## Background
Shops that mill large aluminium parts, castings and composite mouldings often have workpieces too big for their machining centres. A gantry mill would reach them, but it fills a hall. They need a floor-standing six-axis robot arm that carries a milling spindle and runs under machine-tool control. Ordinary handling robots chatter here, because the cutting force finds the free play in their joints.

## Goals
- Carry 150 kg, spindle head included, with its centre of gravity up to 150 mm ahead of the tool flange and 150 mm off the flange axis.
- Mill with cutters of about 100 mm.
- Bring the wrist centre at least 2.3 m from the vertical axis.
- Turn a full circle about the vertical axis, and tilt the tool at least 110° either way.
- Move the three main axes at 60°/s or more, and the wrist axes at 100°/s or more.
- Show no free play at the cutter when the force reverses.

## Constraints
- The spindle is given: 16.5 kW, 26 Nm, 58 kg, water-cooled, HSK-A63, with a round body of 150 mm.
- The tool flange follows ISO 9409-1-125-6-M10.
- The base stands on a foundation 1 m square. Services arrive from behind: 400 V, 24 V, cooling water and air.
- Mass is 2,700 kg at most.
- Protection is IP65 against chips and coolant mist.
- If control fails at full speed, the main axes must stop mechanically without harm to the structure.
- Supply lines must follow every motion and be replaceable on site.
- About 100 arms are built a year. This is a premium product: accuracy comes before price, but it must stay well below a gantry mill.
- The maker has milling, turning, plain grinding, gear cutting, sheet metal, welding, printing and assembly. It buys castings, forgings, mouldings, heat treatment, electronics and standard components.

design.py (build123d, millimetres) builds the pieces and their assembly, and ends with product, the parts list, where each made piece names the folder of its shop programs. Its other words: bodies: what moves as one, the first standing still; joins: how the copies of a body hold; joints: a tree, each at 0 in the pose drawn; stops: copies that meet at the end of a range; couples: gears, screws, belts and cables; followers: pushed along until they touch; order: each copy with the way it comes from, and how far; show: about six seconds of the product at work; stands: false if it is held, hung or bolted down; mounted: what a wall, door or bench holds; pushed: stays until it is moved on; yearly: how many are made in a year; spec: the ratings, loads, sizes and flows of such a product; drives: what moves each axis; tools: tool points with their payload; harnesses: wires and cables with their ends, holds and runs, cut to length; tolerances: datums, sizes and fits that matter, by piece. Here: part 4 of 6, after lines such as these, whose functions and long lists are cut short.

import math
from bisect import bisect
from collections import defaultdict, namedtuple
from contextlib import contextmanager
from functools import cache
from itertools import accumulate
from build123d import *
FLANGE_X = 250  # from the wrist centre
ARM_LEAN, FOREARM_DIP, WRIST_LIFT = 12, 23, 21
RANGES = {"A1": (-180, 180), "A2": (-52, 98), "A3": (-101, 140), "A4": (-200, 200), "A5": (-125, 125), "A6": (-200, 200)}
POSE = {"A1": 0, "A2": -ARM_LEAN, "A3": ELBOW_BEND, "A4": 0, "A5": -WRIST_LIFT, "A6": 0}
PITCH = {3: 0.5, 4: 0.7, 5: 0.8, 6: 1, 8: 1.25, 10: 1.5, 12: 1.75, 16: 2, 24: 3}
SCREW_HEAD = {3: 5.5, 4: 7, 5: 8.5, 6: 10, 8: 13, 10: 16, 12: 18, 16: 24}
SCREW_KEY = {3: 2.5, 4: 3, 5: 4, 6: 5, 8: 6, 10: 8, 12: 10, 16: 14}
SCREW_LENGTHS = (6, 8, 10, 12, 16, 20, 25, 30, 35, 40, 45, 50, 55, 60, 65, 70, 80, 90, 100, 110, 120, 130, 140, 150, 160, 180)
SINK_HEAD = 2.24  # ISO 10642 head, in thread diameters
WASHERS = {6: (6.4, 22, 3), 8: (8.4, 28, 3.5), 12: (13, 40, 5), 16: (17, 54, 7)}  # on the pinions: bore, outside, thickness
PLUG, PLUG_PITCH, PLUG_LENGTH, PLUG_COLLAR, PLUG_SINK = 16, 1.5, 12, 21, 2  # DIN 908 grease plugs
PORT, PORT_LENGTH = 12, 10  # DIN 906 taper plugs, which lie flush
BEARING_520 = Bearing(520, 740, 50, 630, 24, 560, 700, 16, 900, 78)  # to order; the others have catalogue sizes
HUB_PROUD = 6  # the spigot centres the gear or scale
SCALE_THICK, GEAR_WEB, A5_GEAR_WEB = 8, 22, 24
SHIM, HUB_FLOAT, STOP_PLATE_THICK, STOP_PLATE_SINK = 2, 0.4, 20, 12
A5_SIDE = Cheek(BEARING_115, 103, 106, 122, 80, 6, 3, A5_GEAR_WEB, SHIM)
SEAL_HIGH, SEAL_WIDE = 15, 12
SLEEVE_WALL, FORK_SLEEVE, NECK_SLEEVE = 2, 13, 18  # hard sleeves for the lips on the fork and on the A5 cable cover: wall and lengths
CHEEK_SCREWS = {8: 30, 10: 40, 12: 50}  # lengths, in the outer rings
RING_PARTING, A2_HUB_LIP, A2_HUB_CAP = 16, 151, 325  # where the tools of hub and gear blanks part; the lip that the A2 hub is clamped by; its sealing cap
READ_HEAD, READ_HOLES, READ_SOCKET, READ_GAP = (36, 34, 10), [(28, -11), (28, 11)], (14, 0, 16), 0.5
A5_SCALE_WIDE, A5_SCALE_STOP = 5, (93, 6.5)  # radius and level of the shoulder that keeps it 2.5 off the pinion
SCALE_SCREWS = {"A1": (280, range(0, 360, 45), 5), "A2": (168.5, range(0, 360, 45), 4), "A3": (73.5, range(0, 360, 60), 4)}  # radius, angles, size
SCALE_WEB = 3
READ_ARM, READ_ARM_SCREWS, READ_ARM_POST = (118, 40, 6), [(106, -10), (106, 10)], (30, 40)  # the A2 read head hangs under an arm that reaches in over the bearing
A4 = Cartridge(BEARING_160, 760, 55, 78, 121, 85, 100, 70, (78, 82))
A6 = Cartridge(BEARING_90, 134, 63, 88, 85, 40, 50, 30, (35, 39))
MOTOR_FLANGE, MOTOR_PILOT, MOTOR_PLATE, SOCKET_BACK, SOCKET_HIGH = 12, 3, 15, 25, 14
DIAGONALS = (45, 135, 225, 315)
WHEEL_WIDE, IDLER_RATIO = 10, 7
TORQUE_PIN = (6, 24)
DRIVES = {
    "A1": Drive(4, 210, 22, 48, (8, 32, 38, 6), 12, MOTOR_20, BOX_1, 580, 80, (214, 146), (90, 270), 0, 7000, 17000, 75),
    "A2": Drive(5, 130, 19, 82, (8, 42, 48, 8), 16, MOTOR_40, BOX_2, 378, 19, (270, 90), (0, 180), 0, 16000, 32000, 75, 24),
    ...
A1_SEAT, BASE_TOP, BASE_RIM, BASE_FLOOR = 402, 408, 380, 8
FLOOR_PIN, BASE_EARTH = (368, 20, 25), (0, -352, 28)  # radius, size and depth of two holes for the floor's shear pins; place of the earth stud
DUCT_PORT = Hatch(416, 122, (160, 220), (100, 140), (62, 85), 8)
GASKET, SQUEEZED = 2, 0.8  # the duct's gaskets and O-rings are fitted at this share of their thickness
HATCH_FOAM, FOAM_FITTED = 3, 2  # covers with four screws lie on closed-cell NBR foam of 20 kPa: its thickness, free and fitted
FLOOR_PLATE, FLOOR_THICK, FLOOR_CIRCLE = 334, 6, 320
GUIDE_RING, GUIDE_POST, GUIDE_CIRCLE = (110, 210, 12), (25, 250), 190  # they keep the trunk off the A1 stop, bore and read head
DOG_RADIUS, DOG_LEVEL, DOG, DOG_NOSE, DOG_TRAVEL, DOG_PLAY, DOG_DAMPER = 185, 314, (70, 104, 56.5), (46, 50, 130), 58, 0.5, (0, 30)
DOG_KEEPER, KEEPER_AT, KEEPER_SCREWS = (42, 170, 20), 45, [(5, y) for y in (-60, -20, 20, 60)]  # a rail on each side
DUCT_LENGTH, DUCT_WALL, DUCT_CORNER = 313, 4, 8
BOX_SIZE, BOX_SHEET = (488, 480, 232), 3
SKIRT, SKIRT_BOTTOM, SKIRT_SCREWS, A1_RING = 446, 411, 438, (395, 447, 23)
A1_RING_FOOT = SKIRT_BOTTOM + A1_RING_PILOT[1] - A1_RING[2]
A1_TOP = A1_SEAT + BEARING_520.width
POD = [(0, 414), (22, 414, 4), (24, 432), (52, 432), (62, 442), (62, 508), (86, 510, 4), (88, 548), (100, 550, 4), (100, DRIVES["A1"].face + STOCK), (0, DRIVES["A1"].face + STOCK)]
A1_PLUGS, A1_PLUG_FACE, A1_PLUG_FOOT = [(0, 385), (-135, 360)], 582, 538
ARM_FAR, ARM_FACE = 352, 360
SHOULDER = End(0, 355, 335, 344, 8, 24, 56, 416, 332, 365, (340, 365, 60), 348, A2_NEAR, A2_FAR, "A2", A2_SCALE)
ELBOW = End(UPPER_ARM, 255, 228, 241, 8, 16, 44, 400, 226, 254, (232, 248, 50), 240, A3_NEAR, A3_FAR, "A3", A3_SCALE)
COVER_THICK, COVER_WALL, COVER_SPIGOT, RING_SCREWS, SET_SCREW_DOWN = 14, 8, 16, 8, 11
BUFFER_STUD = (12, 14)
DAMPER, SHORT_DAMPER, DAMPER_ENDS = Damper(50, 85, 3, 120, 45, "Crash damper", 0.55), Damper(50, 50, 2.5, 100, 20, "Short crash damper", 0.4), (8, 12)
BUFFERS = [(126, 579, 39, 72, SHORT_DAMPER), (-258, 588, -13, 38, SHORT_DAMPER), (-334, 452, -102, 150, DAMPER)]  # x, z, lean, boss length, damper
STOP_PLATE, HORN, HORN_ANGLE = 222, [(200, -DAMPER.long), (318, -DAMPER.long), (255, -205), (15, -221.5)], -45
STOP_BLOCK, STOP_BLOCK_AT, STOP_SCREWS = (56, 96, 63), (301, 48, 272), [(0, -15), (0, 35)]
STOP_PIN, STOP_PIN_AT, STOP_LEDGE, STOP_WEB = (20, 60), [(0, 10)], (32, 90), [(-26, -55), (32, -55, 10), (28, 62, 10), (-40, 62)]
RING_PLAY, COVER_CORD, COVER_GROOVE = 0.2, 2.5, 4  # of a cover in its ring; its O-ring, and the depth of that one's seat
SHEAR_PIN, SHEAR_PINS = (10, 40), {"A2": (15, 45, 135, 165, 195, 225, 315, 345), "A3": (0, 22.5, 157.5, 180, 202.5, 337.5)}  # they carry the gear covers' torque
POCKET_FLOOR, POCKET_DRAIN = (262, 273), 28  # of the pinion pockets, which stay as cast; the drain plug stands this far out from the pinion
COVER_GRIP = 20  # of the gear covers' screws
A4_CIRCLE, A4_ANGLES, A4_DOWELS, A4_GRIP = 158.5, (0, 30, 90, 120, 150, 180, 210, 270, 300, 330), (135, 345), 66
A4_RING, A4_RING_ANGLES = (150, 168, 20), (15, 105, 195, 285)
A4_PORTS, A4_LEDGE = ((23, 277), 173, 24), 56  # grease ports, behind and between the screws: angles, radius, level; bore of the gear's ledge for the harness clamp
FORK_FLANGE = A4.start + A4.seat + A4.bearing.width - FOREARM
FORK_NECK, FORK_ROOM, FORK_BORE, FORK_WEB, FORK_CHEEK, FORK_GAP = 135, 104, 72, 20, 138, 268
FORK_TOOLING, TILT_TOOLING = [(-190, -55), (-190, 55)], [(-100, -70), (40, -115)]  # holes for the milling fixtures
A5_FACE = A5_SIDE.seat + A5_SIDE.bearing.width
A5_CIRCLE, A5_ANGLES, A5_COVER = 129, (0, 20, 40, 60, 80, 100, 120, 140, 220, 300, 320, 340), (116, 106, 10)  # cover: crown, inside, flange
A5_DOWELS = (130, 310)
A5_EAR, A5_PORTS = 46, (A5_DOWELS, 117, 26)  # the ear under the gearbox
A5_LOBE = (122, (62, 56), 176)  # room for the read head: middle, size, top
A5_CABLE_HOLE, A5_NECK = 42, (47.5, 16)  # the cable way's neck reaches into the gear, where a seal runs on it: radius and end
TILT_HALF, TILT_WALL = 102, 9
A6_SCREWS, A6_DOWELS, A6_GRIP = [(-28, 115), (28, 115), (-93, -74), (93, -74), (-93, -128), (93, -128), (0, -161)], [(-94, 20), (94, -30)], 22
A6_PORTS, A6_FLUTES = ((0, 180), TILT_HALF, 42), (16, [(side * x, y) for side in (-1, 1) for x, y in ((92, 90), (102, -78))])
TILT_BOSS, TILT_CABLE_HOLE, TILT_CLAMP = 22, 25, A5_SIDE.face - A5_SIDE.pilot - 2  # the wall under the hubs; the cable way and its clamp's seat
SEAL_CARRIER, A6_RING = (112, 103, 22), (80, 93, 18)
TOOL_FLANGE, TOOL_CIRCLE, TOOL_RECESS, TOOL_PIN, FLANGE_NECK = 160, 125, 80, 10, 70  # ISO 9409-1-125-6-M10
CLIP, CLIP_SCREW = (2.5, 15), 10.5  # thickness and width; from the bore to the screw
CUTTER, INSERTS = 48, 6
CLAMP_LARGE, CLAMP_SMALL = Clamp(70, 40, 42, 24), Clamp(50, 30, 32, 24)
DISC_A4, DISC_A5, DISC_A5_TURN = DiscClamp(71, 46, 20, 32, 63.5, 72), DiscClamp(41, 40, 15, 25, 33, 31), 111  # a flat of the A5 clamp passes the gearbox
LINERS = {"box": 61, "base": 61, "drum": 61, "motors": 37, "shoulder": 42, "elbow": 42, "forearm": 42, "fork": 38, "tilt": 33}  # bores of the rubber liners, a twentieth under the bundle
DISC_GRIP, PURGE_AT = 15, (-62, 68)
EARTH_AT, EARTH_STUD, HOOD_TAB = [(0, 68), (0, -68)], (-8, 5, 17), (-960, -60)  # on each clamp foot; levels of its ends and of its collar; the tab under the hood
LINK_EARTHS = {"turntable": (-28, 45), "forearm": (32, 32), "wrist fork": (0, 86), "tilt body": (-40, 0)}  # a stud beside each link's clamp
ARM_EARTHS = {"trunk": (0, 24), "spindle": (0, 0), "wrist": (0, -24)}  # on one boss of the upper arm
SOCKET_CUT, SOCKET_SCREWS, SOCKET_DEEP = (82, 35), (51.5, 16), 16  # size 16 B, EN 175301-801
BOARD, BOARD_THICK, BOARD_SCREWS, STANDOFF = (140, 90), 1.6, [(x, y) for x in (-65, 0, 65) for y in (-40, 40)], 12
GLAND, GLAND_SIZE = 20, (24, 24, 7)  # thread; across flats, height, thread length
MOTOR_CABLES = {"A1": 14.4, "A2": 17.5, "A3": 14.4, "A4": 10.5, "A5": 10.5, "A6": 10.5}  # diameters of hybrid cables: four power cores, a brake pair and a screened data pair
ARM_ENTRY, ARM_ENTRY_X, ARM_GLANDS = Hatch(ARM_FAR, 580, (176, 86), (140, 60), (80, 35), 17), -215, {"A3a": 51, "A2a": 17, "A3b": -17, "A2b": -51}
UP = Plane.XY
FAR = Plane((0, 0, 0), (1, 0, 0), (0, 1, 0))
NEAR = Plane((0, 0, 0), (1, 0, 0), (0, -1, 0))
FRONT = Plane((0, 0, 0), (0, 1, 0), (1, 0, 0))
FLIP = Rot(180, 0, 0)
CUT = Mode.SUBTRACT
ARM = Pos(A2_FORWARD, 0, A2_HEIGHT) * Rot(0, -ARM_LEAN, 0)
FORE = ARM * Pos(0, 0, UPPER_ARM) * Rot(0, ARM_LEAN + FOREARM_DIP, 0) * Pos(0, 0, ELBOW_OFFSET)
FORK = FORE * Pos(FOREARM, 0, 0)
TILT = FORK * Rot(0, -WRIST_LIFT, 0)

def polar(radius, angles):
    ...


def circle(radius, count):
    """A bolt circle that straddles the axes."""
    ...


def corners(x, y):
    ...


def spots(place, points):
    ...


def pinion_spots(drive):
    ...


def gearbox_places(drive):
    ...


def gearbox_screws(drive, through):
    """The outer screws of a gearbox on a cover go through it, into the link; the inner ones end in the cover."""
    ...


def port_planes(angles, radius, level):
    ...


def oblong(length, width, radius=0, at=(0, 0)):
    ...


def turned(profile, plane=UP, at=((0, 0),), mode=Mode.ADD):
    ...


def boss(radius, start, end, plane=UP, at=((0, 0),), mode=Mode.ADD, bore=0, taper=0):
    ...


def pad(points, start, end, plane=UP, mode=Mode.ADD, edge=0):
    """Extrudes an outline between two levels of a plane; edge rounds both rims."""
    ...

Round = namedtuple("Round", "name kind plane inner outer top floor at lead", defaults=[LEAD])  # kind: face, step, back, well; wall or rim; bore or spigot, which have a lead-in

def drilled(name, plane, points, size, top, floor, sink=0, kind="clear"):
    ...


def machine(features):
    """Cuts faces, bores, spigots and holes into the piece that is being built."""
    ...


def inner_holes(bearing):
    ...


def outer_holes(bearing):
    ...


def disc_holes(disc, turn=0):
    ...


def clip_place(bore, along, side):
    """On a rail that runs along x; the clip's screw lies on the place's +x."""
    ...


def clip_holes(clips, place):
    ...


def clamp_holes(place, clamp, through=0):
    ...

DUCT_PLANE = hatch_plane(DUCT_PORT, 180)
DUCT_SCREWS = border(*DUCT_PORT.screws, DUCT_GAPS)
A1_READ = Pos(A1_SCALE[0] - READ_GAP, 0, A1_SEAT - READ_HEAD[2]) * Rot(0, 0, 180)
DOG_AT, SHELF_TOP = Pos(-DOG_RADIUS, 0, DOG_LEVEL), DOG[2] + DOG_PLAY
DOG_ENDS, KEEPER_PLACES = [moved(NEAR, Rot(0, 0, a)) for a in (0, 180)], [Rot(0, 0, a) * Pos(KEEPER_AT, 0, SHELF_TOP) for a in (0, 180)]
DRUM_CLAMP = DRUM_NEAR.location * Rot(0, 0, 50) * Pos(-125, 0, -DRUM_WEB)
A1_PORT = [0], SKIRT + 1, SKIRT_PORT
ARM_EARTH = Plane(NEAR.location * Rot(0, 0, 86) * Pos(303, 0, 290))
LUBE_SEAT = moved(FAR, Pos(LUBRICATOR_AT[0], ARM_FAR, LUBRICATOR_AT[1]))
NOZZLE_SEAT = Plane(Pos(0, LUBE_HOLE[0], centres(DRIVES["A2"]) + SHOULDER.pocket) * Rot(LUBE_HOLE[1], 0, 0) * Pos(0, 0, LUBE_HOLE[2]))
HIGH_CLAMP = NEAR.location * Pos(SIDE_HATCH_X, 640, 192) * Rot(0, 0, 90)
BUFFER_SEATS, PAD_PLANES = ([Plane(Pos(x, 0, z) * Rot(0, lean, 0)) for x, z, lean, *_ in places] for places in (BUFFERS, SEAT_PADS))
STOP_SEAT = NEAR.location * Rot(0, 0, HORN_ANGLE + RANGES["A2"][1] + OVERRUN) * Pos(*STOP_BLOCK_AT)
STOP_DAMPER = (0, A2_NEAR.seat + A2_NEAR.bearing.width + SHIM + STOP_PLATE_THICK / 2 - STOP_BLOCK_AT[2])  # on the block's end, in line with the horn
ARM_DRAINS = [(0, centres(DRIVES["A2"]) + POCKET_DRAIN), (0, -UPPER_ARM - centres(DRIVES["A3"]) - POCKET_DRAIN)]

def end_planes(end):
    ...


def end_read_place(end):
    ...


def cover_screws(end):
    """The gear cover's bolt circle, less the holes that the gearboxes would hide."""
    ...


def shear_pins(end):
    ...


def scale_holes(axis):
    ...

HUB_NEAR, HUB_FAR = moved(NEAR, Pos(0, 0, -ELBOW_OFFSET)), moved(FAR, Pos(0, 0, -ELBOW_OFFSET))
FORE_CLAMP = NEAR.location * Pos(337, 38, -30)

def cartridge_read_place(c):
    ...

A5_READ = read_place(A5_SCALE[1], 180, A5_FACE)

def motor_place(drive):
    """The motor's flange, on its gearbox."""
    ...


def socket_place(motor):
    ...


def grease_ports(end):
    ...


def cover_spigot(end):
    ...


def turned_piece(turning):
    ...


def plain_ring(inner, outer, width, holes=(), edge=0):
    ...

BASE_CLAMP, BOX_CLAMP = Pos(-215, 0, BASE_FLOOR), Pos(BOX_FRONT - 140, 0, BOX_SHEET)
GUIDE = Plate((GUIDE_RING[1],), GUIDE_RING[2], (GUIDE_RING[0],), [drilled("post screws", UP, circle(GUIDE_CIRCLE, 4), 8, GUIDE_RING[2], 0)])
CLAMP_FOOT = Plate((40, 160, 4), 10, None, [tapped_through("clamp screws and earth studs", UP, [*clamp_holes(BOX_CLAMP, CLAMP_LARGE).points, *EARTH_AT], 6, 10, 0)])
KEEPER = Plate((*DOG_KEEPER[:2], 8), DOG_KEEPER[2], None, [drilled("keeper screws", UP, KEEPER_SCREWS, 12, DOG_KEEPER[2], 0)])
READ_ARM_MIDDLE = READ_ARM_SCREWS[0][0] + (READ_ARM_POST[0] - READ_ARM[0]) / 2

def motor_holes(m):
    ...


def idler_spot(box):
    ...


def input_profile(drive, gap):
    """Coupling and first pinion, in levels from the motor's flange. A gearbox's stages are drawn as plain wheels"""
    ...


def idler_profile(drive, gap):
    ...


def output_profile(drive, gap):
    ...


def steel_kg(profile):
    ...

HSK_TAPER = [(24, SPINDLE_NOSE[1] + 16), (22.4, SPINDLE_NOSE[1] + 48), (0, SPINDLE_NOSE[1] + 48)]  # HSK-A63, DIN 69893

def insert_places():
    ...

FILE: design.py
def face_mill():
    with BuildPart() as part:
        turned([(0, -38), (16, -38), (18, -44), (CUTTER - 2, -44), (CUTTER - 2, -18), (36, -6), (31.5, -6), (31.5, HSK_TAPER[0][1]), *HSK_TAPER])
        for place in insert_places():
            pad([(-9, 0), (20, 0), (20, 26), (-9, 18, 6)], -12, 11, Plane(place), CUT)
    return part.part


def insert():
    with BuildPart() as part:
        pad(oblong(18, 22, 2), -6, 0, NEAR)
    return part.part


def hex_socket(key, start, end):
    pad(polar(key / math.sqrt(3), range(0, 360, 60)), start, end, mode=CUT)


def screw(kind, size, length):
    r, point = size / 2, [(0, -length), (size / 2 - 0.5, -length), (size / 2, 0.5 - length)]
    with BuildPart() as part:
        if kind == "ISO4762":
            head = SCREW_HEAD[size] / 2
            turned([*point, (r, 0), (head, 0), (head, 0.9 * size), (head - size / 10, size), (0, size)])
            hex_socket(SCREW_KEY[size], 0.45 * size, size)
        elif kind == "ISO10642":
            turned([*point, (r, r - SINK_HEAD * r), (SINK_HEAD * r, 0), (0, 0)])
            hex_socket(SCREW_KEY[size] - 1, -0.44 * size, 0)
        elif kind == "ISO7380":
            turned([*point, (r, 0), (1.9 * r, 0), (1.9 * r, 0.2 * r), (1.4 * r, 0.8 * r), (0.8 * r, 1.1 * r), (0, 1.1 * r)])
            hex_socket(SCREW_KEY[size] - 1, 0.3 * r, 1.1 * r)
        else:
            turned([*point, (r, 0), (0, 0)])
            hex_socket(r, -r, 0)
    return part.part


def dowel(size, length):
    with BuildPart() as part:
        turned([(0, 0), (size / 2 - 0.5, 0), (size / 2, 1), (size / 2, length - 1), (size / 2 - 0.5, length), (0, length)])
    return part.part


def diamond_pin(size, length):
    """Its shank is p6, and its upper half bears only across x."""
    with BuildPart() as part:
        add(dowel(size, length))
        boss(size / 2 + 0.01, 1, length / 2)
        for side in (-1, 1):
            pad([(side * x * size, y * size) for x, y in ((0.1, -0.55), (1, -0.55), (1, 0.55), (0.1, 0.55), (0.4, 0))], length / 2, length, mode=CUT)
    return part.part


def earth_stud():
    low, collar, high = EARTH_STUD
    with BuildPart() as part:
        boss(3, low, high)
        pad(polar(7.5, range(0, 360, 60)), 0, collar)
    return part.part


def earth_nut():
    with BuildPart() as part:
        pad(polar(10 / math.sqrt(3), range(0, 360, 60)), 0, 5.2)
        boss(3, 0, 5.2, mode=CUT)
    return part.part


def washer(size):
    bore, outside, thick = WASHERS[size]
    return turned_piece(plain_ring(bore / 2, outside / 2, thick))


def grease_plug():
    with BuildPart() as part:
        turned([(0, -PLUG_LENGTH), (PLUG / 2, -PLUG_LENGTH), (PLUG / 2, 0), (PLUG_COLLAR / 2, 0), (PLUG_COLLAR / 2, 3), (0, 3)])
        hex_socket(8, -4.5, 3)
    return part.part


def port_plug():
    with BuildPart() as part:
        boss(PORT / 2, -PORT_LENGTH, 0)
        hex_socket(6, -5, 0)
    return part.part


def crash_damper(damper):
    (stud, length), (foot, head), radius, long = BUFFER_STUD, DAMPER_ENDS, damper.size / 2, damper.long
    with BuildPart() as part:
        turned([(0, -length), (stud / 2, -length), (stud / 2, 0), (radius, 0), (radius, long, 2), (3, long), (3, long - head),
                (radius - damper.wall, long - head), (radius - damper.wall, foot), (0, foot)])
    return part.part


def earth_tab():
    """A welding foot with a 6.3 blade along x."""
    with BuildPart() as part:
        pad(oblong(32, 16, 2, (-15.2, 0)), 0, 0.8)
        pad([(0, 0), (0.8, 0), (0.8, 5.2), (14, 5.2), (14, 6), (0, 6)], -3.15, 3.15, NEAR)
    return part.part


def cable_gland(cable):
    flats, high, thread = GLAND_SIZE
    with BuildPart() as part:
        turned([(0, -thread), (GLAND / 2, -thread), (GLAND / 2, 0), (flats / 2 - 1, 0), (flats / 2 - 1, high, 3), (0, high)])
        for start in (0, high / 3):
            pad(polar(flats / math.sqrt(3), range(0, 360, 60)), start, 1.5 * start + 5)
        boss(cable / 2, -thread, high, mode=CUT)
    return part.part


def cable_entry(entry, cables):
    """cables: their places along it. Frame, grommets and gasket are drawn as one"""
    with BuildPart() as part:
        pad(oblong(*entry.size, 6), 0, entry.thick)
        for key, x in cables.items():
            pad(oblong(30, 30, 2, (x, 0)), entry.thick - 1, entry.thick, mode=CUT)
            boss(MOTOR_CABLES[key[:2]] / 2, 0, entry.thick, at=[(x, 0)], mode=CUT)
        machine([drilled("holes", UP, corners(*entry.screws), 5, entry.thick, 0)])
    return part.part


def panel_socket():
    """Bulkhead housing; the wall lies below z = 0, and the modules stand through it."""
    with BuildPart() as part:
        pad(oblong(113, 43, 5), 0, 5)
        pad(oblong(93, 43, 6), 5, 29)
        pad(oblong(*(size - 2 for size in SOCKET_CUT), 3), -SOCKET_DEEP, 0)
        pad(oblong(*SOCKET_CUT, 3), 12, 29, mode=CUT)
        machine([drilled("holes", UP, corners(*SOCKET_SCREWS), 4, 5, 0)])
    return part.part


def bulkhead(bore):
    """An M16 x 1.5 body with a hexagon outside the wall."""
    with BuildPart() as part:
        boss(8, -14, 0)
        pad(polar(11, range(0, 360, 60)), 0, 5)
        boss(7, 5, 16)
        boss(bore / 2, 6 if bore > 8 else -14, 16, mode=CUT)
    return part.part


def lock_nut(size):
    with BuildPart() as part:
        pad(polar(0.69 * size, range(0, 360, 60)), 0, 4)
        boss(size / 2, 0, 4, mode=CUT)
    return part.part


def standoff():
    with BuildPart() as part:
        pad(polar(3.2, range(0, 360, 60)), 0, STANDOFF)
        boss(1.5, -BOX_SHEET, 0)
        boss(1.5, STANDOFF - 8, STANDOFF, mode=CUT)
    return part.part


def bare_board():
    with BuildPart() as part:
        pad(oblong(*BOARD), 0, BOARD_THICK)
        boss(1.6, 0, BOARD_THICK, at=BOARD_SCREWS, mode=CUT)
    return part.part


def make_brake_release_board():
    return bare_board()


def make_encoder_board():
    return bare_board()


# ================================================================ the pieces, where they sit, and the order in which they go together
BLACK, BLUE = "#262628 satin paint", "#35aef0"
IRON, CAST_ALU, ALU, GEAR_STEEL, CASE_STEEL = "ductile iron", "aluminium A356", "aluminium 6061-T6", "alloy steel 42CrMo4", "case-hardening steel 16MnCr5"
MADE = [("cast iron", BLACK, ["Base"]),
        (IRON, BLACK, ["Turntable", "Upper arm", "Forearm", "Wrist fork", "Tilt body"]),
        (IRON, "steel", ["A2 hub"]),
        (CAST_ALU, BLACK, ["A2 gear cover", "A3 gear cover", "Shoulder cover", "Elbow cover", "A4 gear housing", "A5 gear cover", "A5 cable cover", "A6 gear housing",
                           "Spindle bracket", "Spindle clamp cap", "Spindle shroud"]),
        (ALU, BLACK, ["Shroud cap", "A6 seal carrier", "Side plate"]),
        (CAST_ALU, f"{BLUE} paint", ["A1 joint ring", "A2 joint ring", "A3 joint ring", "A4 joint ring"]),
        (ALU, f"{BLUE} anodised aluminium", ["A6 joint ring"]),
        (GEAR_STEEL, "steel", ["A1 ring gear", "A2 ring gear", "A3 ring gear"]),
        (CASE_STEEL, "steel", ["A4 ring gear", "A5 ring gear", "A6 ring gear"]),
        (GEAR_STEEL, "blackened steel", ["Tool flange", "A3 drive hub", "A3 support hub", "A5 hub", "A1 stop dog", "A2 stop plate"]),
        (CASE_STEEL, "steel", ["A1 pinion", "A2 pinion", "A3 pinion", "Wrist pinion", "A6 pinion"]),
        ("mild steel S235", BLACK, ["Floor plate", "Access cover", "Duct", "Duct flange", "Clamp foot", "Box rim", "Screen bar"]),
        ("structural steel S355", "blackened steel", ["A1 stop keeper", "A2 stop block", "Read head arm"]),
        ("structural steel S355", "ground steel", ["A2 shim", "A3 shim", "A5 shim"]),
        ("steel DC01", BLACK, ["Box tray", "Box side", "Box hood"]),
        ("rubber NBR", "black rubber", ["Duct gasket"]),
        ("foam", "black rubber", ["Access gasket", "Side gasket"]),
        (ALU, "aluminium", ["Large clamp half", "Small clamp half", "A4 clamp shell", "A5 clamp shell", "Guide post"]),
        ("acetal (POM)", "black plastic", ["Cable guide"]),
        ("FR4", "green plastic", ["Brake release board", "Encoder board"])]
PIECES = {name: {"folder": name.lower().replace(" ", "_"), "material": material, "finish": finish} for material, finish, names in MADE for name in names}
PLACES, BODIES, JOINS, JOINTS, COUPLES, AXIS_DRIVES = defaultdict(list), defaultdict(list, base=[]), [], [], [], []
STEPS, SEALS, MOTORS, READERS, CLAMPS, CLOSED_BY, EARTHS = [[]], {}, {}, {}, {}, {}, {}
SCREW_NAMES = {"ISO4762": "Cap screw", "ISO10642": "Countersunk screw", "ISO7380": "Button screw", "ISO4026": "Set screw"}


def point(place, x=0, y=0, z=0):
    return [round(v, 3) for v in (place * Pos(x, y, z)).position]


def way(place, x=0, y=0, z=1):
    return [round(v, 6) for v in ((place * Pos(x, y, z)).position - place.position).normalized()]


def bought(name, what, kg, material="steel", finish="steel", threads=()):
    PIECES[name] = {"bought": what, "material": material, "finish": finish, "grams": round(1000 * kg, 1), **({"threads": list(threads)} if threads else {})}
    return name


def thread(size, place, x, y, start, end, male=False, pitch=None):
    return {"male": male, "d": size, "pitch": pitch or PITCH[size], "from": point(place, x, y, start), "to": point(place, x, y, end)}


def copy(name, place, body):
    PLACES[name].append(place)
    BODIES[body].append(f"{name}-{len(PLACES[name])}")
    return BODIES[body][-1]


def step(names, place, travel):
    """They come in along the place's z, from travel away; or by a list of moves in its axes, given from their seat outward."""
    if isinstance(travel, list):
        STEPS[-1].append({"put": names, "path": [[round(a - b, 3) for a, b in zip(point(place, *move), point(place))] for move in travel]})
    elif travel:
        STEPS[-1].append({"put": names, "from": way(place, z=travel), "travel": abs(travel)})
    else:
        STEPS[-1].append({"put": names})
    return names


def fit(name, place, body, travel=0):
    return step([copy(name, place, body)], place, travel)[0]


@contextmanager
def group(name, place, travel):
    STEPS.append([])
    yield
    steps = STEPS.pop()
    STEPS[-1].append({"group": name, "steps": steps})
    step([f"@{name}"], place, travel)


def screws(place, points, size, level, grip, body, travel=200, kind="ISO4762", length=None, locked=False):
    """Heads on the given level, shanks toward -z through grip and on into the thread."""
    length = length or next(n for n in SCREW_LENGTHS if n >= grip + 1.2 * size)
    name = f"{SCREW_NAMES[kind]} M{size}x{length}" + " with thread lock" * locked
    PIECES[name] = {"bought": f"{kind} M{size}x{length}", "finish": "blackened steel"}
    return step([copy(name, place * Pos(x, y, level), body) for x, y in points], place, travel)


def dowels(place, points, size, start, length, body, host):
    name = f"Dowel {size}x{length}"
    PIECES[name] = {"bought": f"ISO2338 {size}x{length}"}
    JOINS.extend([pin, host, "press"] for pin in step([copy(name, place * Pos(x, y, start), body) for x, y in points], place, 200))


def fit_diamond_pin(place, spot, toward, size, start, length, body, host):
    name = bought(f"Diamond pin {size}x{length}", f"diamond locating pin {size} x {length}, hardened and ground, shank p6", size ** 2 * length * 5.2e-6)
    turn = math.degrees(math.atan2(toward[1] - spot[1], toward[0] - spot[0]))
    JOINS.append([fit(name, place * Pos(*spot, start) * Rot(0, 0, turn), body, 200), host, "press"])


def locating_pins(place, points, start, body, host):
    dowels(place, points[:1], 6, start, 16, body, host)
    fit_diamond_pin(place, points[1], points[0], 6, start, 16, body, host)


def fit_bearing(b, place, outer_body, inner_body, travel, clocked=0):
    what = f"bolted crossed roller bearing {b.bore} x {b.outside} x {b.width}, static {b.kn} kN"
    return step([copy(bought(f"Crossed roller bearing {b.bore} {ring} ring", what, share * b.kg, "bearing steel", "ground steel"), place * Rot(0, 0, turn), body)
                 for ring, share, turn, body in (("outer", 0.56, 0, outer_body), ("inner", 0.44, clocked, inner_body))], place, travel)


def fit_seal(shaft, bore, width, place, body, host, travel):
    """Its back lies on the place, and its open side looks along z, to the grease."""
    name = bought(f"Shaft seal {2 * shaft:g}", f"rotary shaft seal {2 * shaft:g} x {2 * bore:.0f} x {width}, type AS, FKM", shaft * (bore - shaft) * width * 1e-5, "rubber FKM", "black rubber")
    SEALS[2 * shaft] = shaft, bore, width
    JOINS.append([fit(name, place, body, travel), host, "press"])


def fit_sleeve(shaft, length, place, body, host):
    what = f"seal wear sleeve {2 * (shaft - SLEEVE_WALL):g} x {2 * shaft:g} h9 x {length}, stainless, hardened to 55 HRC, plunge-ground to Ra 0.4"
    JOINS.append([fit(bought(f"Wear sleeve {2 * shaft:g}", what, shaft * SLEEVE_WALL * length * 4.8e-5, "stainless steel 420", "ground steel"), place, body, -60), host, "press"])


def fit_cap(size, place, body, host):
    """It shuts the grease in behind a hollow hub."""
    name = bought(f"Sealing cap {size}", f"sealing end cap {size} x {SEAL_WIDE}, steel covered with NBR", size ** 2 * 9e-6, "rubber NBR", "black rubber")
    JOINS.append([fit(name, place, body, 60), host, "press"])


def fit_o_ring(bore, cord, place, body, travel):
    return fit(bought(f"O-ring {bore:.0f}x{cord:g}", f"O-ring {bore:.0f} x {cord:g}, NBR 70", bore * cord ** 2 * 3e-6, "rubber NBR", "black rubber"), place, body, travel)


def encoder(axis):
    return f"inductive absolute angle encoder for {axis}, scale ring and read head, 23 bit, RS-485, 5 V"


def fit_read_head(axis, place, body, travel=200):
    name = bought(f"{axis} encoder read head", encoder(axis), 0.05, "stainless steel")
    READERS[axis] = fit(name, place, body, travel), place
    screws(place, READ_HOLES, 4, READ_HEAD[2], READ_HEAD[2], body, travel)


def hang_read_head(axis, place, body):
    name = bought(f"{axis} encoder read head", encoder(axis), 0.05, "stainless steel", threads=[thread(4, Location(), x, y, READ_HEAD[2], 0) for x, y in READ_HOLES])
    top = place * Pos(0, 0, READ_HEAD[2])
    with group("read head arm", place, 200):
        fit("Read head arm", top * Pos(READ_ARM_MIDDLE, 0), body)
        READERS[axis] = fit(name, place, body, -40), place
        screws(top, READ_HOLES, 4, READ_ARM[2], READ_ARM[2], body, 40)
    screws(top, READ_ARM_SCREWS, 6, READ_ARM[2], READ_ARM[2], body)  # with a feeler in the read gap


def scale_name(axis, kg):
    return bought(f"{axis} encoder scale", encoder(axis), kg, "stainless steel")


def fit_plugs(place, points, level, body):
    name = bought("Grease plug", "screw plug DIN908 M16x1.5, steel, with sealing ring", 0.022, threads=[thread(PLUG, Location(), 0, 0, 0, -PLUG_LENGTH, True, PLUG_PITCH)])
    step([copy(name, place * Pos(x, y, level), body) for x, y in points], place, 700)


def fit_ports(place, where, body):
    name = bought("Port plug", "taper plug DIN906 M12x1.5, steel", 0.007, finish="blackened steel", threads=[thread(PORT, Location(), 0, 0, 0, -PORT_LENGTH, True, PLUG_PITCH)])
    for plane in port_planes(*where):
        fit(name, place * plane.location, body, 60)


def fit_damper(place, body, damper=DAMPER, travel=50):
    stud, length = BUFFER_STUD
    what = f"one-shot crash damper {damper.size} x {damper.long}, folding steel tube with a hardened head and an M{stud} stud, {damper.kn} kN over {damper.stroke} mm"
    return fit(bought(damper.name, what, damper.kg, finish="zinc steel", threads=[thread(stud, Location(), 0, 0, 0, -length, True)]), place, body, travel)


def fit_hatch(cover, gasket, hatch, place, body):
    fit(gasket, place, body, 80)
    fit(cover, place * Pos(0, 0, FOAM_FITTED), body, 80)
    top = FOAM_FITTED + hatch.thick
    screws(place, corners(*hatch.screws), 5, top, top, body, 80, "ISO10642", 16)


def liner(key, seat, length, place, body):
    bore = LINERS[key]
    what = f"slit rubber cable bush {bore} x {seat} x {length:g}, NBR"
    return copy(bought(f"Clamp liner {bore}", what, (seat ** 2 - bore ** 2) * length * 1.2e-6, "rubber NBR", "black rubber"), place, body)


def fit_clamp_half(clamp, place, turn, body, travel):
    name = "Large clamp half" if clamp is CLAMP_LARGE else "Small clamp half"
    return step([copy(name, place * Pos(0, 0, clamp.half) * Rot(turn, 0, 0) * FRONT.location * Pos(0, 0, -clamp.wide / 2), body)], place, travel)[0]


def open_clamp(key, clamp, place, body, travel):
    """The lower half and the liner, which the harness is laid in; it runs along the place's x."""
    middle = place * Pos(0, 0, clamp.half)
    fit_clamp_half(clamp, place, 180, body, travel)
    CLAMPS[key] = step([liner(key, clamp.bore, clamp.wide, middle * FRONT.location, body)], place, travel)[0], middle


def close_clamp(key, clamp, place, body, travel):
    CLOSED_BY[key] = fit_clamp_half(clamp, place, 0, body, travel)
    screws(place, clamp_holes(place, clamp).points, 6, 2 * clamp.half, 2 * clamp.half, body, travel)


def fit_disc_clamp(key, name, disc, place, body, travel):
    with group(f"{name}s", place, travel):
        seats = [place * Rot(0, 0, turn) for turn in (0, 180)]
        bush = liner(key, disc.bore, disc.thick, place * Pos(0, 0, disc.thick / 2), body)
        fit(name, seats[0], body)
        for piece in (bush, copy(name, seats[1], body)):
            step([piece], seats[1] * FAR.location, 60)
        for seat in seats:
            screws(seat * FAR.location, [(disc.screws, -disc.thick / 2)], 5, DISC_GRIP, DISC_GRIP, body, 100, length=30)
    CLOSED_BY[key] = screws(place, disc_holes(disc), 5, disc.thick, disc.thick, body, travel)[0]
    CLAMPS[key] = bush, place * Pos(0, 0, disc.thick / 2) * Rot(0, -90, 0)


def fit_earth_stud(key, place, body="base", travel=250):
    low, collar, high = EARTH_STUD
    bought("Earth stud", "earth stud M6 with a toothed hexagon collar", 0.012, "brass", "brass", [thread(6, ORIGIN, 0, 0, 0, low, True), thread(6, ORIGIN, 0, 0, collar, high, True)])
    PIECES["Earth nut"] = {"bought": "ISO4032 M6"}
    EARTHS[key] = fit("Earth stud", place, body, travel), place * Pos(0, 0, collar)
    fit("Earth nut", place * Pos(0, 0, collar + 1.5), body, travel)  # on the ring terminal


def fit_gland(size, seat, body, travel):
    what = f"hose gland M20x1.5 with sealing ring, closed on {size} mm"
    gland = bought(f"Cable gland {size:.0f}", what, 0.048, "brass", "nickel", [thread(GLAND, ORIGIN, 0, 0, 0, -GLAND_SIZE[2], True, PLUG_PITCH)])
    return fit(gland, seat, body, travel), seat * Pos(0, 0, 8) * Rot(0, -90, 0)


def fit_entry(entry, cables, place, body, travel):
    sizes = ", ".join(f"{MOTOR_CABLES[key[:2]]:g}" for key in cables)
    what = f"split cable entry frame {entry.size[0]} x {entry.size[1]}, IP65, with a foam gasket and slit grommets for {sizes} mm"
    frame = fit(bought(f"Cable entry {entry.size[0]}", what, math.prod(entry.size) * entry.thick * 1e-6, "PA6-GF30", "black plastic"), place, body, travel)
    screws(place, corners(*entry.screws), 5, entry.thick, entry.thick, body, travel)
    for key, x in cables.items():
        CLOSED_BY[f"{key} gland"] = frame
        CLAMPS[f"{key} gland"] = frame, place * Pos(x, 0, entry.thick / 2) * Rot(0, -90, 0)

def fit_clips(kind, what, material, finish, clips, rail, body):
    for key, clip in clips.items():
        bore, seat, hold = clip[0], rail * clip_place(*clip), f"{key} clip"
        CLOSED_BY[hold] = fit(bought(f"{kind} {bore}", f"{what}, {bore} x {CLIP[1]}", bore * 0.0007, material, finish), seat, body, 100)
        CLAMPS[hold] = CLOSED_BY[hold], seat * Pos(0, 0, bore / 2 + CLIP[0]) * Rot(0, 0, 90)
    screws(rail, clip_holes(clips, Location()), 5, CLIP[0] - 0.5, CLIP[0], body, 100, "ISO7380")


def add_axis(axis, on, moves, place):
    JOINTS.append({"name": axis, "type": "hinge", "on": on, "moves": moves, "at": point(place), "axis": way(place), "range": [end - POSE[axis] for end in RANGES[axis]]})


def fit_motor(m, stator, rotor, place, body, rotor_body):
    parts = step([copy(stator, place, body), copy(rotor, place, rotor_body)], place, m.stub + 30)
    screws(place, motor_holes(m), m.screw, MOTOR_FLANGE, MOTOR_FLANGE, body, m.length + 20)
    return parts


def fit_drives(axis, frame, body, gear, letters="ab", clocked=0, host=None):
    """Gearbox, pinion and motor, at each place round a ring gear, which is clocked by so many degrees. host holds the torque pins."""
    d, joint = DRIVES[axis], next(j for j in JOINTS if j["name"] == axis)
    box, m, bottom = d.box, d.motor, -d.drop - d.width + d.recess
    gearbox = f"low-backlash {'bevel ' if box.block else 'offset ' if box.offset else ''}planetary gearbox {box.ratio}:1, {round(box.ratio * m.nm)} N m"
    servo = f"AC servo motor {m.side} mm, {m.nm} N m, {m.rpm} rpm, 400 V, {m.amps} A, with 24 V holding brake {1.2 * m.nm:g} N m and absolute encoder"
    kg = [steel_kg(output_profile(d, 0)), steel_kg(input_profile(d, 0)) * 0.7, steel_kg(idler_profile(d, 0)) if box.idler else 0]
    housing = bought(f"{axis} gearbox housing", gearbox, box.kg - sum(kg), "steel and aluminium", BLACK, [thread(m.screw, motor_place(d), x, y, 0, -MOTOR_PLATE) for x, y in motor_holes(m)])
    output = bought(f"{axis} gearbox output shaft", gearbox, kg[0], threads=[thread(d.end_screw, Location(), 0, 0, bottom + 1, bottom + 4 + 2 * d.end_screw)])
    coupling = bought(f"{axis} gearbox input shaft", gearbox, kg[1])
    stator, rotor = bought(f"Servo motor {m.side} stator", servo, 0.75 * m.kg, "aluminium, steel and copper", BLACK), bought(f"Servo motor {m.side} rotor", servo, 0.25 * m.kg)
    _, outside, thick = WASHERS[d.end_screw]
    retainer = bought(f"Shaft end washer M{d.end_screw}", f"hardened shaft end washer {outside} x {thick} for M{d.end_screw}", outside ** 2 * thick * 5.4e-6)
    for letter, angle, turn, seat in zip(letters, d.places, d.turns, gearbox_places(d)):
        key, at = axis + letter, frame * seat
        motor, slow, fast = at * motor_place(d), f"{key} pinion", f"{key} rotor"
        mesh = angle + 180 + 180 / d.pinion + (angle - clocked) * d.teeth / d.pinion
        shaft_at = frame * Pos(seat.position) * Rot(0, 0, mesh)
        train = [(output, shaft_at, slow, 1), (coupling, motor, fast, box.ratio)]  # piece, place, body, turns for one of the pinion
        if box.idler:
            train.insert(1, (bought(f"{axis} gearbox idler wheel", gearbox, kg[2]), at * Pos(*idler_spot(box)), f"{key} idler", IDLER_RATIO))
        if host:
            dowels(at, polar(box.circle, [box.pin]), TORQUE_PIN[0], -TORQUE_PIN[1] / 2, TORQUE_PIN[1], body, host)
        with group(f"{key} gearbox", at, 300):
            _, *shafts = step([copy(housing, at, body), *(copy(*stage[:3]) for stage in train)], at, 0)
            wheel = fit("Wrist pinion" if axis in ("A4", "A5") else f"{axis} pinion", shaft_at * Pos(0, 0, bottom - d.recess), slow, -80)
            fit(retainer, shaft_at * Pos(0, 0, bottom - thick), slow, -40)
            screws(shaft_at * FLIP, [(0, 0)], d.end_screw, thick - bottom, thick + 1, slow, 60, "ISO4762" if d.end_screw > 8 else "ISO7380", locked=True)
            if box.block:
                parts = fit_motor(m, stator, rotor, motor, body, fast)
        if box.block:
            for through, more in ((False, 0), (True, d.face - (A5_FACE if axis == "A5" else ARM_FACE) + 2)):
                screws(frame, gearbox_screws(d._replace(places=[angle], turns=[turn]), through), box.screw, d.face + box.grip, box.grip + more, body)
        else:
            screws(at, polar(box.circle, box.angles), box.screw, box.grip, box.grip, body)
            parts = fit_motor(m, stator, rotor, motor, body, fast)
        JOINTS.extend({"name": name, "type": "hinge", "on": body, "moves": name, "at": point(place), "axis": way(place)} for _, place, name, _ in train)
        sense = round(Vector(way(at)).dot(Vector(joint["axis"]))) * (1 if joint["moves"] == body else -1)
        COUPLES.append({"follows": slow, "drive": axis, "ratio": sense * d.teeth / d.pinion, "between": [wheel, gear]})
        COUPLES.extend({"follows": b[2], "drive": a[2], "ratio": b[3] / a[3], "between": [shafts[k + 1], shafts[k]], "unit": True} for k, (a, b) in enumerate(zip(train, train[1:])))
        MOTORS[key] = parts[0], motor * socket_place(m)
        if letter == "a":
            AXIS_DRIVES.append({"joint": axis, "by": parts, "rated": d.rated, "peak": d.peak, "speed": d.speed, "brake": True})


def fit_cheek(cheek, hub, frame, clocked, outer_body, inner_body, host):
    """Seal, hub and bearing go in from outside, through the cheek. Gives the bearing's outer face."""
    b = cheek.bearing
    fit_seal(cheek.hub, cheek.hub + SEAL_HIGH, SEAL_WIDE, frame * Pos(0, 0, cheek.seat - SEAL_WIDE - 2), outer_body, host, 200)
    seat = frame * Pos(0, 0, cheek.face) * Rot(0, 0, clocked)
    if cheek.shim:
        with group(f"{hub} {len(PLACES[hub]) + 1} with its shim", seat, 260):
            fit(hub, seat, inner_body)
            fit(f"{hub[:2]} shim", seat, inner_body, -40)
    else:
        fit(hub, seat, inner_body, 260)
    fit_bearing(b, frame * Pos(0, 0, cheek.seat), outer_body, inner_body, 200, clocked)
    grip = b.width - b.screw - 1
    screws(frame, outer_holes(b), b.screw, cheek.seat + grip, grip, outer_body, length=CHEEK_SCREWS[b.screw])
    return frame * Pos(0, 0, cheek.seat + b.width) * Rot(0, 0, clocked)


def hub_screws(cheek, top, body):
    b = cheek.bearing
    screws(top, inner_holes(b), b.screw, cheek.clamps, cheek.seat + b.width + cheek.clamps - cheek.face, body, 260)


LAND, SEAT, PILOT = {"size": "h9", "ra": 0.4}, {"size": "H7", "ra": 1.6}, {"size": "h7", "ra": 1.6}  # a seal's land is plunge-ground, without lead
FITS = {"seal land": LAND, "sleeve seat": PILOT, "spindle seat": SEAT, "cap seat": {"size": "H8", "ra": 1.6}, "ring seat": {"size": "js7", "ra": 1.6}}


def close_sizes(features, position=0.04, centred=0.06):
    """H7 and h7 on bearing seats and pilots, H8 on seal bores, all centred as the meshes and a fork's two bearings need; close positions on the blind holes of locating pins."""
    def at(f, spot):
        return point(f.plane.location, *spot, (f.top + f.floor) / 2)

    rounds = [f for f in features if isinstance(f, Round) and f.kind in ("bore", "wall", "spigot") and any(word in f.name for word in ("bearing", "pilot", "spigot", "seal bore"))]
    seats = [{"at": at(f, f.at), "d": 2 * (f.inner if f.kind == "spigot" else f.outer), "size": "h7" if f.kind == "spigot" else "H8" if "seal" in f.name else "H7",
              "position": centred, "ra": 1.6} for f in rounds]
    floors = [{"at": point(f.plane.location, f.outer - 4, 0, f.floor), "place": centred} for f in rounds if f.name == "bearing seat" and f.kind != "spigot"]
    pins = [{"at": at(f, spot), "d": f.size, "size": "H7", "position": position} for f in features if f.name in ("pin hole", "dowel holes") for spot in f.points]
    fits = [{"at": at(f, f.at), "d": 2 * (f.inner if f.kind == "spigot" else f.outer), "position": centred, **FITS[f.name]} for f in features if f.name in FITS and f.kind != "step"]
    return {"general": "ISO 2768-mK", "features": seats + floors + pins + fits}


def turned_sizes(turning, fits):
    """fits: by the radius of a cylindrical face."""
    sizes = close_sizes(turning.holes)
    for profile in (turning.outside, turning.bore):
        sizes["features"] += [{"at": [0, 0, (z0 + z1) / 2], "d": 2 * r0, "position": 0.04, **fits[r0]} for (r0, z0), (r1, z1) in zip(profile, profile[1:]) if r0 == r1 and r0 in fits]
    return sizes


def fit_arm_end(end, inner_body, clocked, hubs, scale_kg):
    axis, (near, far) = end.drive, (ARM * plane.location for plane in end_planes(end))
    top = fit_cheek(end.far, hubs[0], far, clocked, "upper arm", inner_body, "Upper arm-1")
    gear = fit(f"{axis} ring gear", top, inner_body, 200)
    hub_screws(end.far, top, inner_body)
    if end is SHOULDER:
        fit_cap(A2_HUB_CAP, top * Pos(0, 0, end.far.proud - SEAL_WIDE - 2), inner_body, f"{hubs[0]}-1")
    else:
        fit_cap(end.far.bearing.bore, top * Pos(0, 0, end.far.proud + 2), inner_body, gear)
    top = fit_cheek(end.near, hubs[1], near, -clocked, "upper arm", inner_body, "Upper arm-1")
    if end is SHOULDER:
        fit("A2 shim", top, inner_body, 200)  # it lifts the horn off the outer ring
        fit("A2 stop plate", top * Pos(0, 0, SHIM) * Rot(0, 0, HORN_ANGLE), inner_body, 200)
    hub_screws(end.near, top, inner_body)
    fit(scale_name(axis, scale_kg), top, inner_body, 200)
    screws(top, scale_holes(axis), SCALE_SCREWS[axis][2], end.near.proud + SCALE_WEB, SCALE_WEB, inner_body, kind="ISO10642", length=10)
    (hang_read_head if end is SHOULDER else fit_read_head)(axis, near * end_read_place(end), "upper arm")
    cover = far * Pos(0, 0, ARM_FACE)
    fit(f"{axis} gear cover", cover, "upper arm", 200)
    screws(cover, cover_screws(end), end.screw, COVER_GRIP, COVER_GRIP, "upper arm")
    dowels(cover, shear_pins(end), SHEAR_PIN[0], -SHEAR_PIN[1] / 2, SHEAR_PIN[1], "upper arm", "Upper arm-1")
    fit_plugs(far, grease_ports(end), end.crown - PLUG_SINK, "upper arm")
    fit_drives(axis, far, "upper arm", gear, clocked=clocked)


def close_arm_end(end, cover):
    (inner, _, width), ring = end.ring, ARM * end_planes(end)[0].location * Pos(0, 0, end.seat)
    fit(f"{end.drive} joint ring", ring, "upper arm", 150)
    screws(ring, circle(end.ring_circle, RING_SCREWS), 5, width, width, "upper arm", kind="ISO10642")
    with group(cover.lower(), ring, 100):
        lid = fit(cover, ring * Pos(0, 0, width), "upper arm")
        seal = fit_o_ring(cover_spigot(end), COVER_CORD, ring * Pos(0, 0, width - COVER_GROOVE + COVER_CORD / 2), "upper arm", -40)
        JOINS.append([seal, lid, "press"])  # stretched over the spigot
    for angle in DIAGONALS:
        screws(ring * Rot(0, 0, angle) * FRONT.location, [(0, width - SET_SCREW_DOWN)], 6, inner - RING_PLAY + 16, 0, "upper arm", 40, "ISO4026", 16)


# Screws are class 12.9 (10.9 with flat or button heads) and all are set with threadlocker, which also seals the through threads.
# Machined joint faces get flange sealant, and the gear chambers fluid grease; none of these is drawn
# ---------------------------------------------------------------- A1
ORIGIN, A4_AT, A6_AT = Location(), FORE * FRONT.location * Pos(0, 0, A4.start), TILT * FRONT.location * Pos(0, 0, A6.start)
add_axis("A1", "base", "turntable", Pos(0, 0, A1_SEAT))
add_axis("A2", "turntable", "upper arm", ARM * FAR.location)
add_axis("A3", "upper arm", "forearm", FORE * HUB_FAR.location)
add_axis("A4", "forearm", "wrist fork", A4_AT * Pos(0, 0, A4.seat))
add_axis("A5", "wrist fork", "tilt body", FORK * FAR.location)
add_axis("A6", "tilt body", "flange", A6_AT * Pos(0, 0, A6.seat))

fit("Base", ORIGIN, "base")
fit_read_head("A1", A1_READ, "base")
fit_earth_stud("casting", Pos(*BASE_EARTH), travel=[(0, 0, 100), (0, -200, 0)])
with group("stop dog", DOG_AT, 150):
    fit("A1 stop dog", DOG_AT, "stop dog")
    DOG_DAMPERS = [fit_damper(DOG_AT * end.location * Pos(*DOG_DAMPER, DOG[1] / 2), "stop dog") for end in DOG_ENDS]
for place in KEEPER_PLACES:
    fit("A1 stop keeper", DOG_AT * place, "base", 150)
    screws(DOG_AT * place, KEEPER_SCREWS, 12, KEEPER.thick, KEEPER.thick, "base", length=45)
JOINTS.append({"name": "stop dog", "type": "slide", "on": "base", "moves": "stop dog", "at": point(DOG_AT, z=DOG[2] / 2), "axis": [0, 1, 0], "range": [-DOG_TRAVEL, DOG_TRAVEL]})
with group("A1 sealing ring", ORIGIN, 100):
    fit("A1 joint ring", Pos(0, 0, A1_RING_FOOT), "turntable")
    fit_seal(BASE_RIM, A1_RING[0], SEAL_WIDE, Pos(0, 0, A1_RING_FOOT + 1), "turntable", "A1 joint ring-1", 50)
with group("A1 bearing", ORIGIN, 100):
    fit_bearing(BEARING_520, Pos(0, 0, A1_SEAT), "base", "turntable", 0)
    fit(scale_name("A1", 4.2), Pos(0, 0, A1_SEAT), "turntable", -50)
    screws(FLIP, scale_holes("A1"), SCALE_SCREWS["A1"][2], SCALE_THICK - A1_SEAT, SCALE_THICK, "turntable", 50)
    PIECES["Crossed roller bearing 520 inner ring"]["threads"] = [thread(SCALE_SCREWS["A1"][2], ORIGIN, x, y, 0, 13) for x, y in scale_holes("A1")]
fit("A1 ring gear", Pos(0, 0, A1_TOP), "base", 100)
screws(ORIGIN, outer_holes(BEARING_520), BEARING_520.screw, A1_TOP + DRIVES["A1"].width - 3, BEARING_520.width + DRIVES["A1"].width - 3, "base")
fit("Turntable", ORIGIN, "turntable", 200)
fit_earth_stud("turntable", DRUM_CLAMP * Pos(*LINK_EARTHS["turntable"]), "turntable", 500)
screws(FLIP, inner_holes(BEARING_520), BEARING_520.screw, -A1_SEAT, BEARING_520.width, "turntable", 500, length=80)
for spot in circle(SKIRT_SCREWS, 12):
    screws(FLIP, [spot], 6, -A1_RING_FOOT, SKIRT_BOTTOM - A1_RING_FOOT, "turntable", [(0, 0, 60), (*spot, 0)], "ISO10642")
fit_plugs(ORIGIN, A1_PLUGS, A1_PLUG_FACE, "turntable")
fit_ports(ORIGIN, A1_PORT, "turntable")
fit_plugs(FLIP, pinion_spots(DRIVES["A1"]), -POD[0][1], "turntable")
fit_drives("A1", ORIGIN, "turntable", "A1 ring gear-1")

# ---------------------------------------------------------------- duct and floor, while the base is on its stand; then it is lowered and bolted down
DUCT_AT = DUCT_PLANE.location * Pos(0, 0, SQUEEZED * GASKET)
fit("Duct gasket", DUCT_PLANE.location, "base", 100)
with group("duct", DUCT_AT, 100):
    fit("Duct", DUCT_AT, "base")
    for level, travel in ((0, -40), (DUCT_LENGTH - DUCT_PORT.thick, 40)):
        JOINS.append([fit("Duct flange", DUCT_AT * Pos(0, 0, level), "base", travel), "Duct-1", "weld"])  # MAG, ground flush
    bought("Edge protector", "rubber edge protector strip 18 x 2, NBR", 0.02, "rubber NBR", "black rubber")
    for k, (place, travel) in enumerate(zip(PLACES["Duct flange"], (-40, 40)), 1):
        JOINS.append([fit("Edge protector", place, "base", travel), f"Duct flange-{k}", "glue"])
screws(DUCT_PLANE.location * FLIP, DUCT_SCREWS, 8, 20, 20, "base", [(0, 0, 330), (0, 400, 0)])
with group("floor", ORIGIN, -350):
    JOINS.append([fit("Floor plate", Pos(0, 0, BASE_FLOOR - FLOOR_THICK), "base"), fit("Clamp foot", BASE_CLAMP, "base", 100), "weld"])
    for key, spot in zip(("base", "base bond"), EARTH_AT):
        fit_earth_stud(key, BASE_CLAMP * Pos(*spot, CLAMP_FOOT.thick))
    step([copy("Guide post", Pos(*spot, BASE_FLOOR), "base") for spot in circle(GUIDE_CIRCLE, 4)], ORIGIN, 50)
    screws(FLIP, circle(GUIDE_CIRCLE, 4), 8, FLOOR_THICK - BASE_FLOOR, FLOOR_THICK, "base", 60, "ISO10642", 20)
    fit("Cable guide", Pos(0, 0, BASE_FLOOR + GUIDE_POST[1]), "base", 50)
    screws(Pos(0, 0, BASE_FLOOR + GUIDE_POST[1]), circle(GUIDE_CIRCLE, 4), 8, GUIDE.thick, GUIDE.thick, "base")
screws(FLIP, circle(FLOOR_CIRCLE, 8), 6, FLOOR_THICK - BASE_FLOOR, FLOOR_THICK, "base", 60, "ISO10642")

# ---------------------------------------------------------------- A2 and A3
with group("upper arm", ARM, 800):
    fit("Upper arm", ARM, "upper arm")
    fit_plugs(ARM * NEAR.location, spots(FLIP, ARM_DRAINS), -POCKET_FLOOR[0], "upper arm")
    for seat, (*_, damper) in zip(BUFFER_SEATS, BUFFERS):
        fit_damper(ARM * seat.location, "upper arm", damper, 400)
    for key, spot in ARM_EARTHS.items():
        fit_earth_stud(key, ARM * ARM_EARTH.location * Pos(*spot), "upper arm")
    bought("Grease nozzle", "push-in fitting M12x1.5 for 6 mm hose, with a check valve", 0.02, "brass", "nickel", [thread(PORT, ORIGIN, 0, 0, 0, -PORT_LENGTH, True, PLUG_PITCH)])
    nozzle = copy("Grease nozzle", ARM * NOZZLE_SEAT.location, "upper arm")
    step([nozzle], ARM, [tuple(NOZZLE_SEAT.z_dir * 30), (0, 0, 108), (ARM_ENTRY_X, 0, 0), (0, 150, 0)])  # by hand, through the cable window
    with group("stop block", ARM * STOP_SEAT, [(0, 0, 3), (-30, 0, 0), (0, 0, 200)]):
        fit("A2 stop block", ARM * STOP_SEAT, "upper arm")
        fit_damper(ARM * STOP_SEAT * NEAR.location * Pos(*STOP_DAMPER, STOP_BLOCK[1] / 2), "upper arm")
    bought("Stop pin", f"hardened and ground dowel pin {STOP_PIN[0]} r6 x {STOP_PIN[1]}", 0.15, "bearing steel", "ground steel")
    JOINS.append([fit("Stop pin", ARM * STOP_SEAT * Pos(*STOP_PIN_AT[0], -STOP_PIN[1] / 2), "upper arm", 200), "Upper arm-1", "press"])
    screws(ARM * STOP_SEAT, STOP_SCREWS, 16, STOP_BLOCK[2], STOP_BLOCK[2], "upper arm")
fit_arm_end(SHOULDER, "turntable", ARM_LEAN, ("A2 hub", "A2 hub"), 0.92)
bought("Lubricator", "gas-driven single-point lubricator, 125 ml of fluid grease in six months, on an M16x1.5 wall adapter for 6 mm hose", 0.25, "polyamide and brass", "black plastic",
       [thread(PLUG, ORIGIN, 0, 0, 0, -PLUG_LENGTH, True, PLUG_PITCH)])
fit("Lubricator", ARM * LUBE_SEAT.location, "upper arm", 250)  # what it has fed is let out at the drain plug when it is changed
step([copy("Forearm", FORE, "forearm")], ARM, 700)
fit_earth_stud("forearm", FORE * FORE_CLAMP * Pos(*LINK_EARTHS["forearm"]), "forearm")
fit_arm_end(ELBOW, "forearm", ARM_LEAN + FOREARM_DIP, ("A3 drive hub", "A3 support hub"), 1.6)

# ---------------------------------------------------------------- A4
with group("A4 cartridge", A4_AT, 400):
    fit("A4 gear housing", A4_AT, "forearm")
    fit_ports(A4_AT, A4_PORTS, "forearm")
    fit_seal(A4.hub, A4.seal, 10, A4_AT * Pos(0, 0, 1), "forearm", "A4 gear housing-1", -50)
    fit("A4 ring gear", A4_AT, "wrist fork", 150)
    fit_bearing(A4.bearing, A4_AT * Pos(0, 0, A4.seat), "forearm", "wrist fork", 100)
    screws(A4_AT, outer_holes(A4.bearing), A4.bearing.screw, A4.seat + A4.bearing.width - A4.bearing.screw - 1, A4.bearing.width - A4.bearing.screw - 1, "forearm")
    JOINS.append([fit(scale_name("A4", 0.16), A4_AT * Pos(0, 0, -READ_HEAD[2]), "wrist fork", -50), "A4 ring gear-1", "press"])  # warmed and slid on, as at A5 and A6
    fit_read_head("A4", A4_AT * cartridge_read_place(A4), "forearm")
    fit_drives("A4", A4_AT * FLIP, "forearm", "A4 ring gear-1", host="A4 gear housing-1")
    locating_pins(A4_AT * FLIP, spots(FLIP, polar(A4_CIRCLE, A4_DOWELS)), -8, "forearm", "A4 gear housing-1")
screws(A4_AT, polar(A4_CIRCLE, A4_ANGLES), 8, A4_GRIP, A4_GRIP, "forearm")
fit("A4 joint ring", A4_AT * Pos(0, 0, A4.front), "forearm", 100)
screws(A4_AT, polar(A4_CIRCLE, A4_RING_ANGLES), 5, A4.front + A4_RING[2], A4_RING[2], "forearm", kind="ISO10642")
fit_seal(FORK_NECK, A4_RING[0], 7, A4_AT * Pos(0, 0, A4.front + A4_RING[2]) * FLIP, "forearm", "A4 joint ring-1", -50)
with group("fork", A4_AT, 100):
    fit_sleeve(FORK_NECK, FORK_SLEEVE, FORK * FRONT.location * Pos(0, 0, FORK_FLANGE + 1), "wrist fork", fit("Wrist fork", FORK, "wrist fork"))
screws(FORK * FRONT.location, inner_holes(A4.bearing), A4.bearing.screw, FORK_FLANGE + FORK_WEB, FORK_WEB + A4.bearing.width, "wrist fork", 600)
fit_earth_stud("wrist fork", FORK * FRONT.location * Pos(*LINK_EARTHS["wrist fork"], FORK_FLANGE + FORK_WEB), "wrist fork", 600)

# ---------------------------------------------------------------- A5
bought("Hole plug", "rubber blanking plug for a 6.6 mm hole, NBR", 0.0004, "rubber NBR", "black rubber")
with group("tilt body", A4_AT, 500):
    fit("Tilt body", TILT, "tilt body")
    fit_earth_stud("tilt body", TILT * FAR.location * Pos(*LINK_EARTHS["tilt body"], A5_SIDE.face - TILT_BOSS) * FLIP, "tilt body")
    for side, points in ((NEAR, TILT_TOOLING), (FAR, spots(FLIP, TILT_TOOLING))):
        JOINS.extend([fit("Hole plug", TILT * side.location * Pos(*spot, TILT_HALF), "tilt body", 30), "Tilt body-1", "press"] for spot in points)
A5_DRIVES = []

for side, cover, letter, clocked in ((NEAR, "A5 gear cover", "a", WRIST_LIFT), (FAR, "A5 cable cover", "b", -WRIST_LIFT)):
    cheek = FORK * side.location
    face = fit_cheek(A5_SIDE, "A5 hub", cheek, clocked, "wrist fork", "tilt body", "Wrist fork-1")
    with group(f"A5{letter} gear", face, 100):
        wheel = fit("A5 ring gear", face, "tilt body")
        if side is FAR:
            JOINS.append([fit(scale_name("A5", 0.28), face * Pos(0, 0, A5_SCALE_STOP[1] - A5_SCALE_WIDE), "tilt body", -40), wheel, "press"])
            fit_seal(A5_NECK[0], A5_SIDE.bearing.bore / 2, SEAL_WIDE, face * Pos(0, 0, A5_NECK[1] + 2), "tilt body", wheel, 40)
        else:
            fit_cap(A5_SIDE.bearing.bore, face * Pos(0, 0, A5_NECK[1] + 2), "tilt body", wheel)
    hub_screws(A5_SIDE, face, "tilt body")
    if side is FAR:
        fit_read_head("A5", cheek * A5_READ, "wrist fork")
    face = cheek * Pos(0, 0, A5_FACE)
    locating_pins(face, polar(A5_CIRCLE, A5_DOWELS), -10, "wrist fork", "Wrist fork-1")
    if side is FAR:
        with group("cable cover", face, 100):
            fit_sleeve(A5_NECK[0], NECK_SLEEVE, face * Pos(0, 0, A5_NECK[1]), "wrist fork", fit(cover, face, "wrist fork"))
    else:
        fit(cover, face, "wrist fork", 100)
    screws(face, polar(A5_CIRCLE, A5_ANGLES), 6, A5_COVER[2], A5_COVER[2], "wrist fork")
    fit_ports(face, A5_PORTS, "wrist fork")
    A5_DRIVES.append((cheek, "wrist fork", wheel, letter, clocked, f"{cover}-1"))
bought("Grommet", "rubber grommet 4.4 x 6.6, NBR", 0.0003, "rubber NBR", "black rubber")
JOINS.append([fit("Grommet", face * Pos(-A5_LOBE[0] - A5_LOBE[1][0] / 2, 0, READ_HEAD[2] / 2) * Rot(0, -90, 0), "wrist fork", 20), "A5 cable cover-1", "press"])

# ---------------------------------------------------------------- the wrist harness goes in at the tilt body's mouth, small plugs first; its clamps are closed with each axis at mid-range
WRIST_CLAMPS = [("elbow", CLAMP_SMALL, ARM * HIGH_CLAMP, "upper arm", 250), ("forearm", CLAMP_SMALL, FORE * FORE_CLAMP, "forearm", 400)]
for clamp in WRIST_CLAMPS:
    open_clamp(*clamp)
for drive in A5_DRIVES:  # plugged as they go on
    fit_drives("A5", *drive)
fit_disc_clamp("tilt", "A5 clamp shell", DISC_A5, TILT * FAR.location * Pos(0, 0, TILT_CLAMP) * Rot(0, 0, DISC_A5_TURN), "tilt body", 200)
fit_disc_clamp("fork", "A4 clamp shell", DISC_A4, A4_AT * Pos(0, 0, A4.seat + HUB_PROUD), "wrist fork", [(0, 0, 160), (0, 300, 0)])
for clamp in WRIST_CLAMPS[::-1]:
    close_clamp(*clamp)

# ---------------------------------------------------------------- A6; cartridge and bracket slide over the spindle's plugs
PURGE = A6_AT * Pos(*PURGE_AT) * FLIP
with group("A6 cartridge", A6_AT, 350):
    fit("A6 gear housing", A6_AT, "tilt body")
    fit_ports(A6_AT, A6_PORTS, "tilt body")
    fit_seal(A6.hub, A6.seal, 10, A6_AT * Pos(0, 0, 1), "tilt body", "A6 gear housing-1", -50)
    fit("A6 ring gear", A6_AT, "flange", 150)
    fit_bearing(A6.bearing, A6_AT * Pos(0, 0, A6.seat), "tilt body", "flange", 100)
    fit("A6 seal carrier", A6_AT * Pos(0, 0, A6.front), "tilt body", 60)
    screws(A6_AT, outer_holes(A6.bearing), A6.bearing.screw, A6.front + SEAL_CARRIER[2] - 9, A6.bearing.width + SEAL_CARRIER[2] - 9, "tilt body")
    fit_seal(FLANGE_NECK, TOOL_FLANGE / 2, 10, A6_AT * Pos(0, 0, A6.front + 11) * FLIP, "tilt body", "A6 seal carrier-1", -50)
    fit("Tool flange", A6_AT * Pos(0, 0, A6.front), "flange", 80)
    screws(A6_AT, inner_holes(A6.bearing), A6.bearing.screw, FLANGE_X - A6.start - 11, FLANGE_X - A6.start - 11 - A6.seat, "flange")
    bought("Purge nozzle", "push-in fitting M5 for 6 mm hose, with a sintered throttle at its side", 0.008, "brass", "nickel", [thread(5, ORIGIN, 0, 0, 0, -8, True)])
    fit("Purge nozzle", PURGE, "tilt body", 50)  # 0.1 bar in the tilt body keeps mist out
    JOINS.append([fit(scale_name("A6", 0.07), A6_AT * Pos(0, 0, -READ_HEAD[2]), "flange", -50), "A6 ring gear-1", "press"])
    fit_read_head("A6", A6_AT * cartridge_read_place(A6), "tilt body")
    fit_drives("A6", A6_AT * FLIP, "tilt body", "A6 ring gear-1", host="A6 gear housing-1")
    locating_pins(A6_AT * FLIP, spots(FLIP, A6_DOWELS), -8, "tilt body", "A6 gear housing-1")
screws(A6_AT, A6_SCREWS, 6, A6_GRIP, A6_GRIP, "tilt body")

# ---------------------------------------------------------------- spindle head
TOOL_AT = TILT * FRONT.location * Pos(0, 0, FLANGE_X)
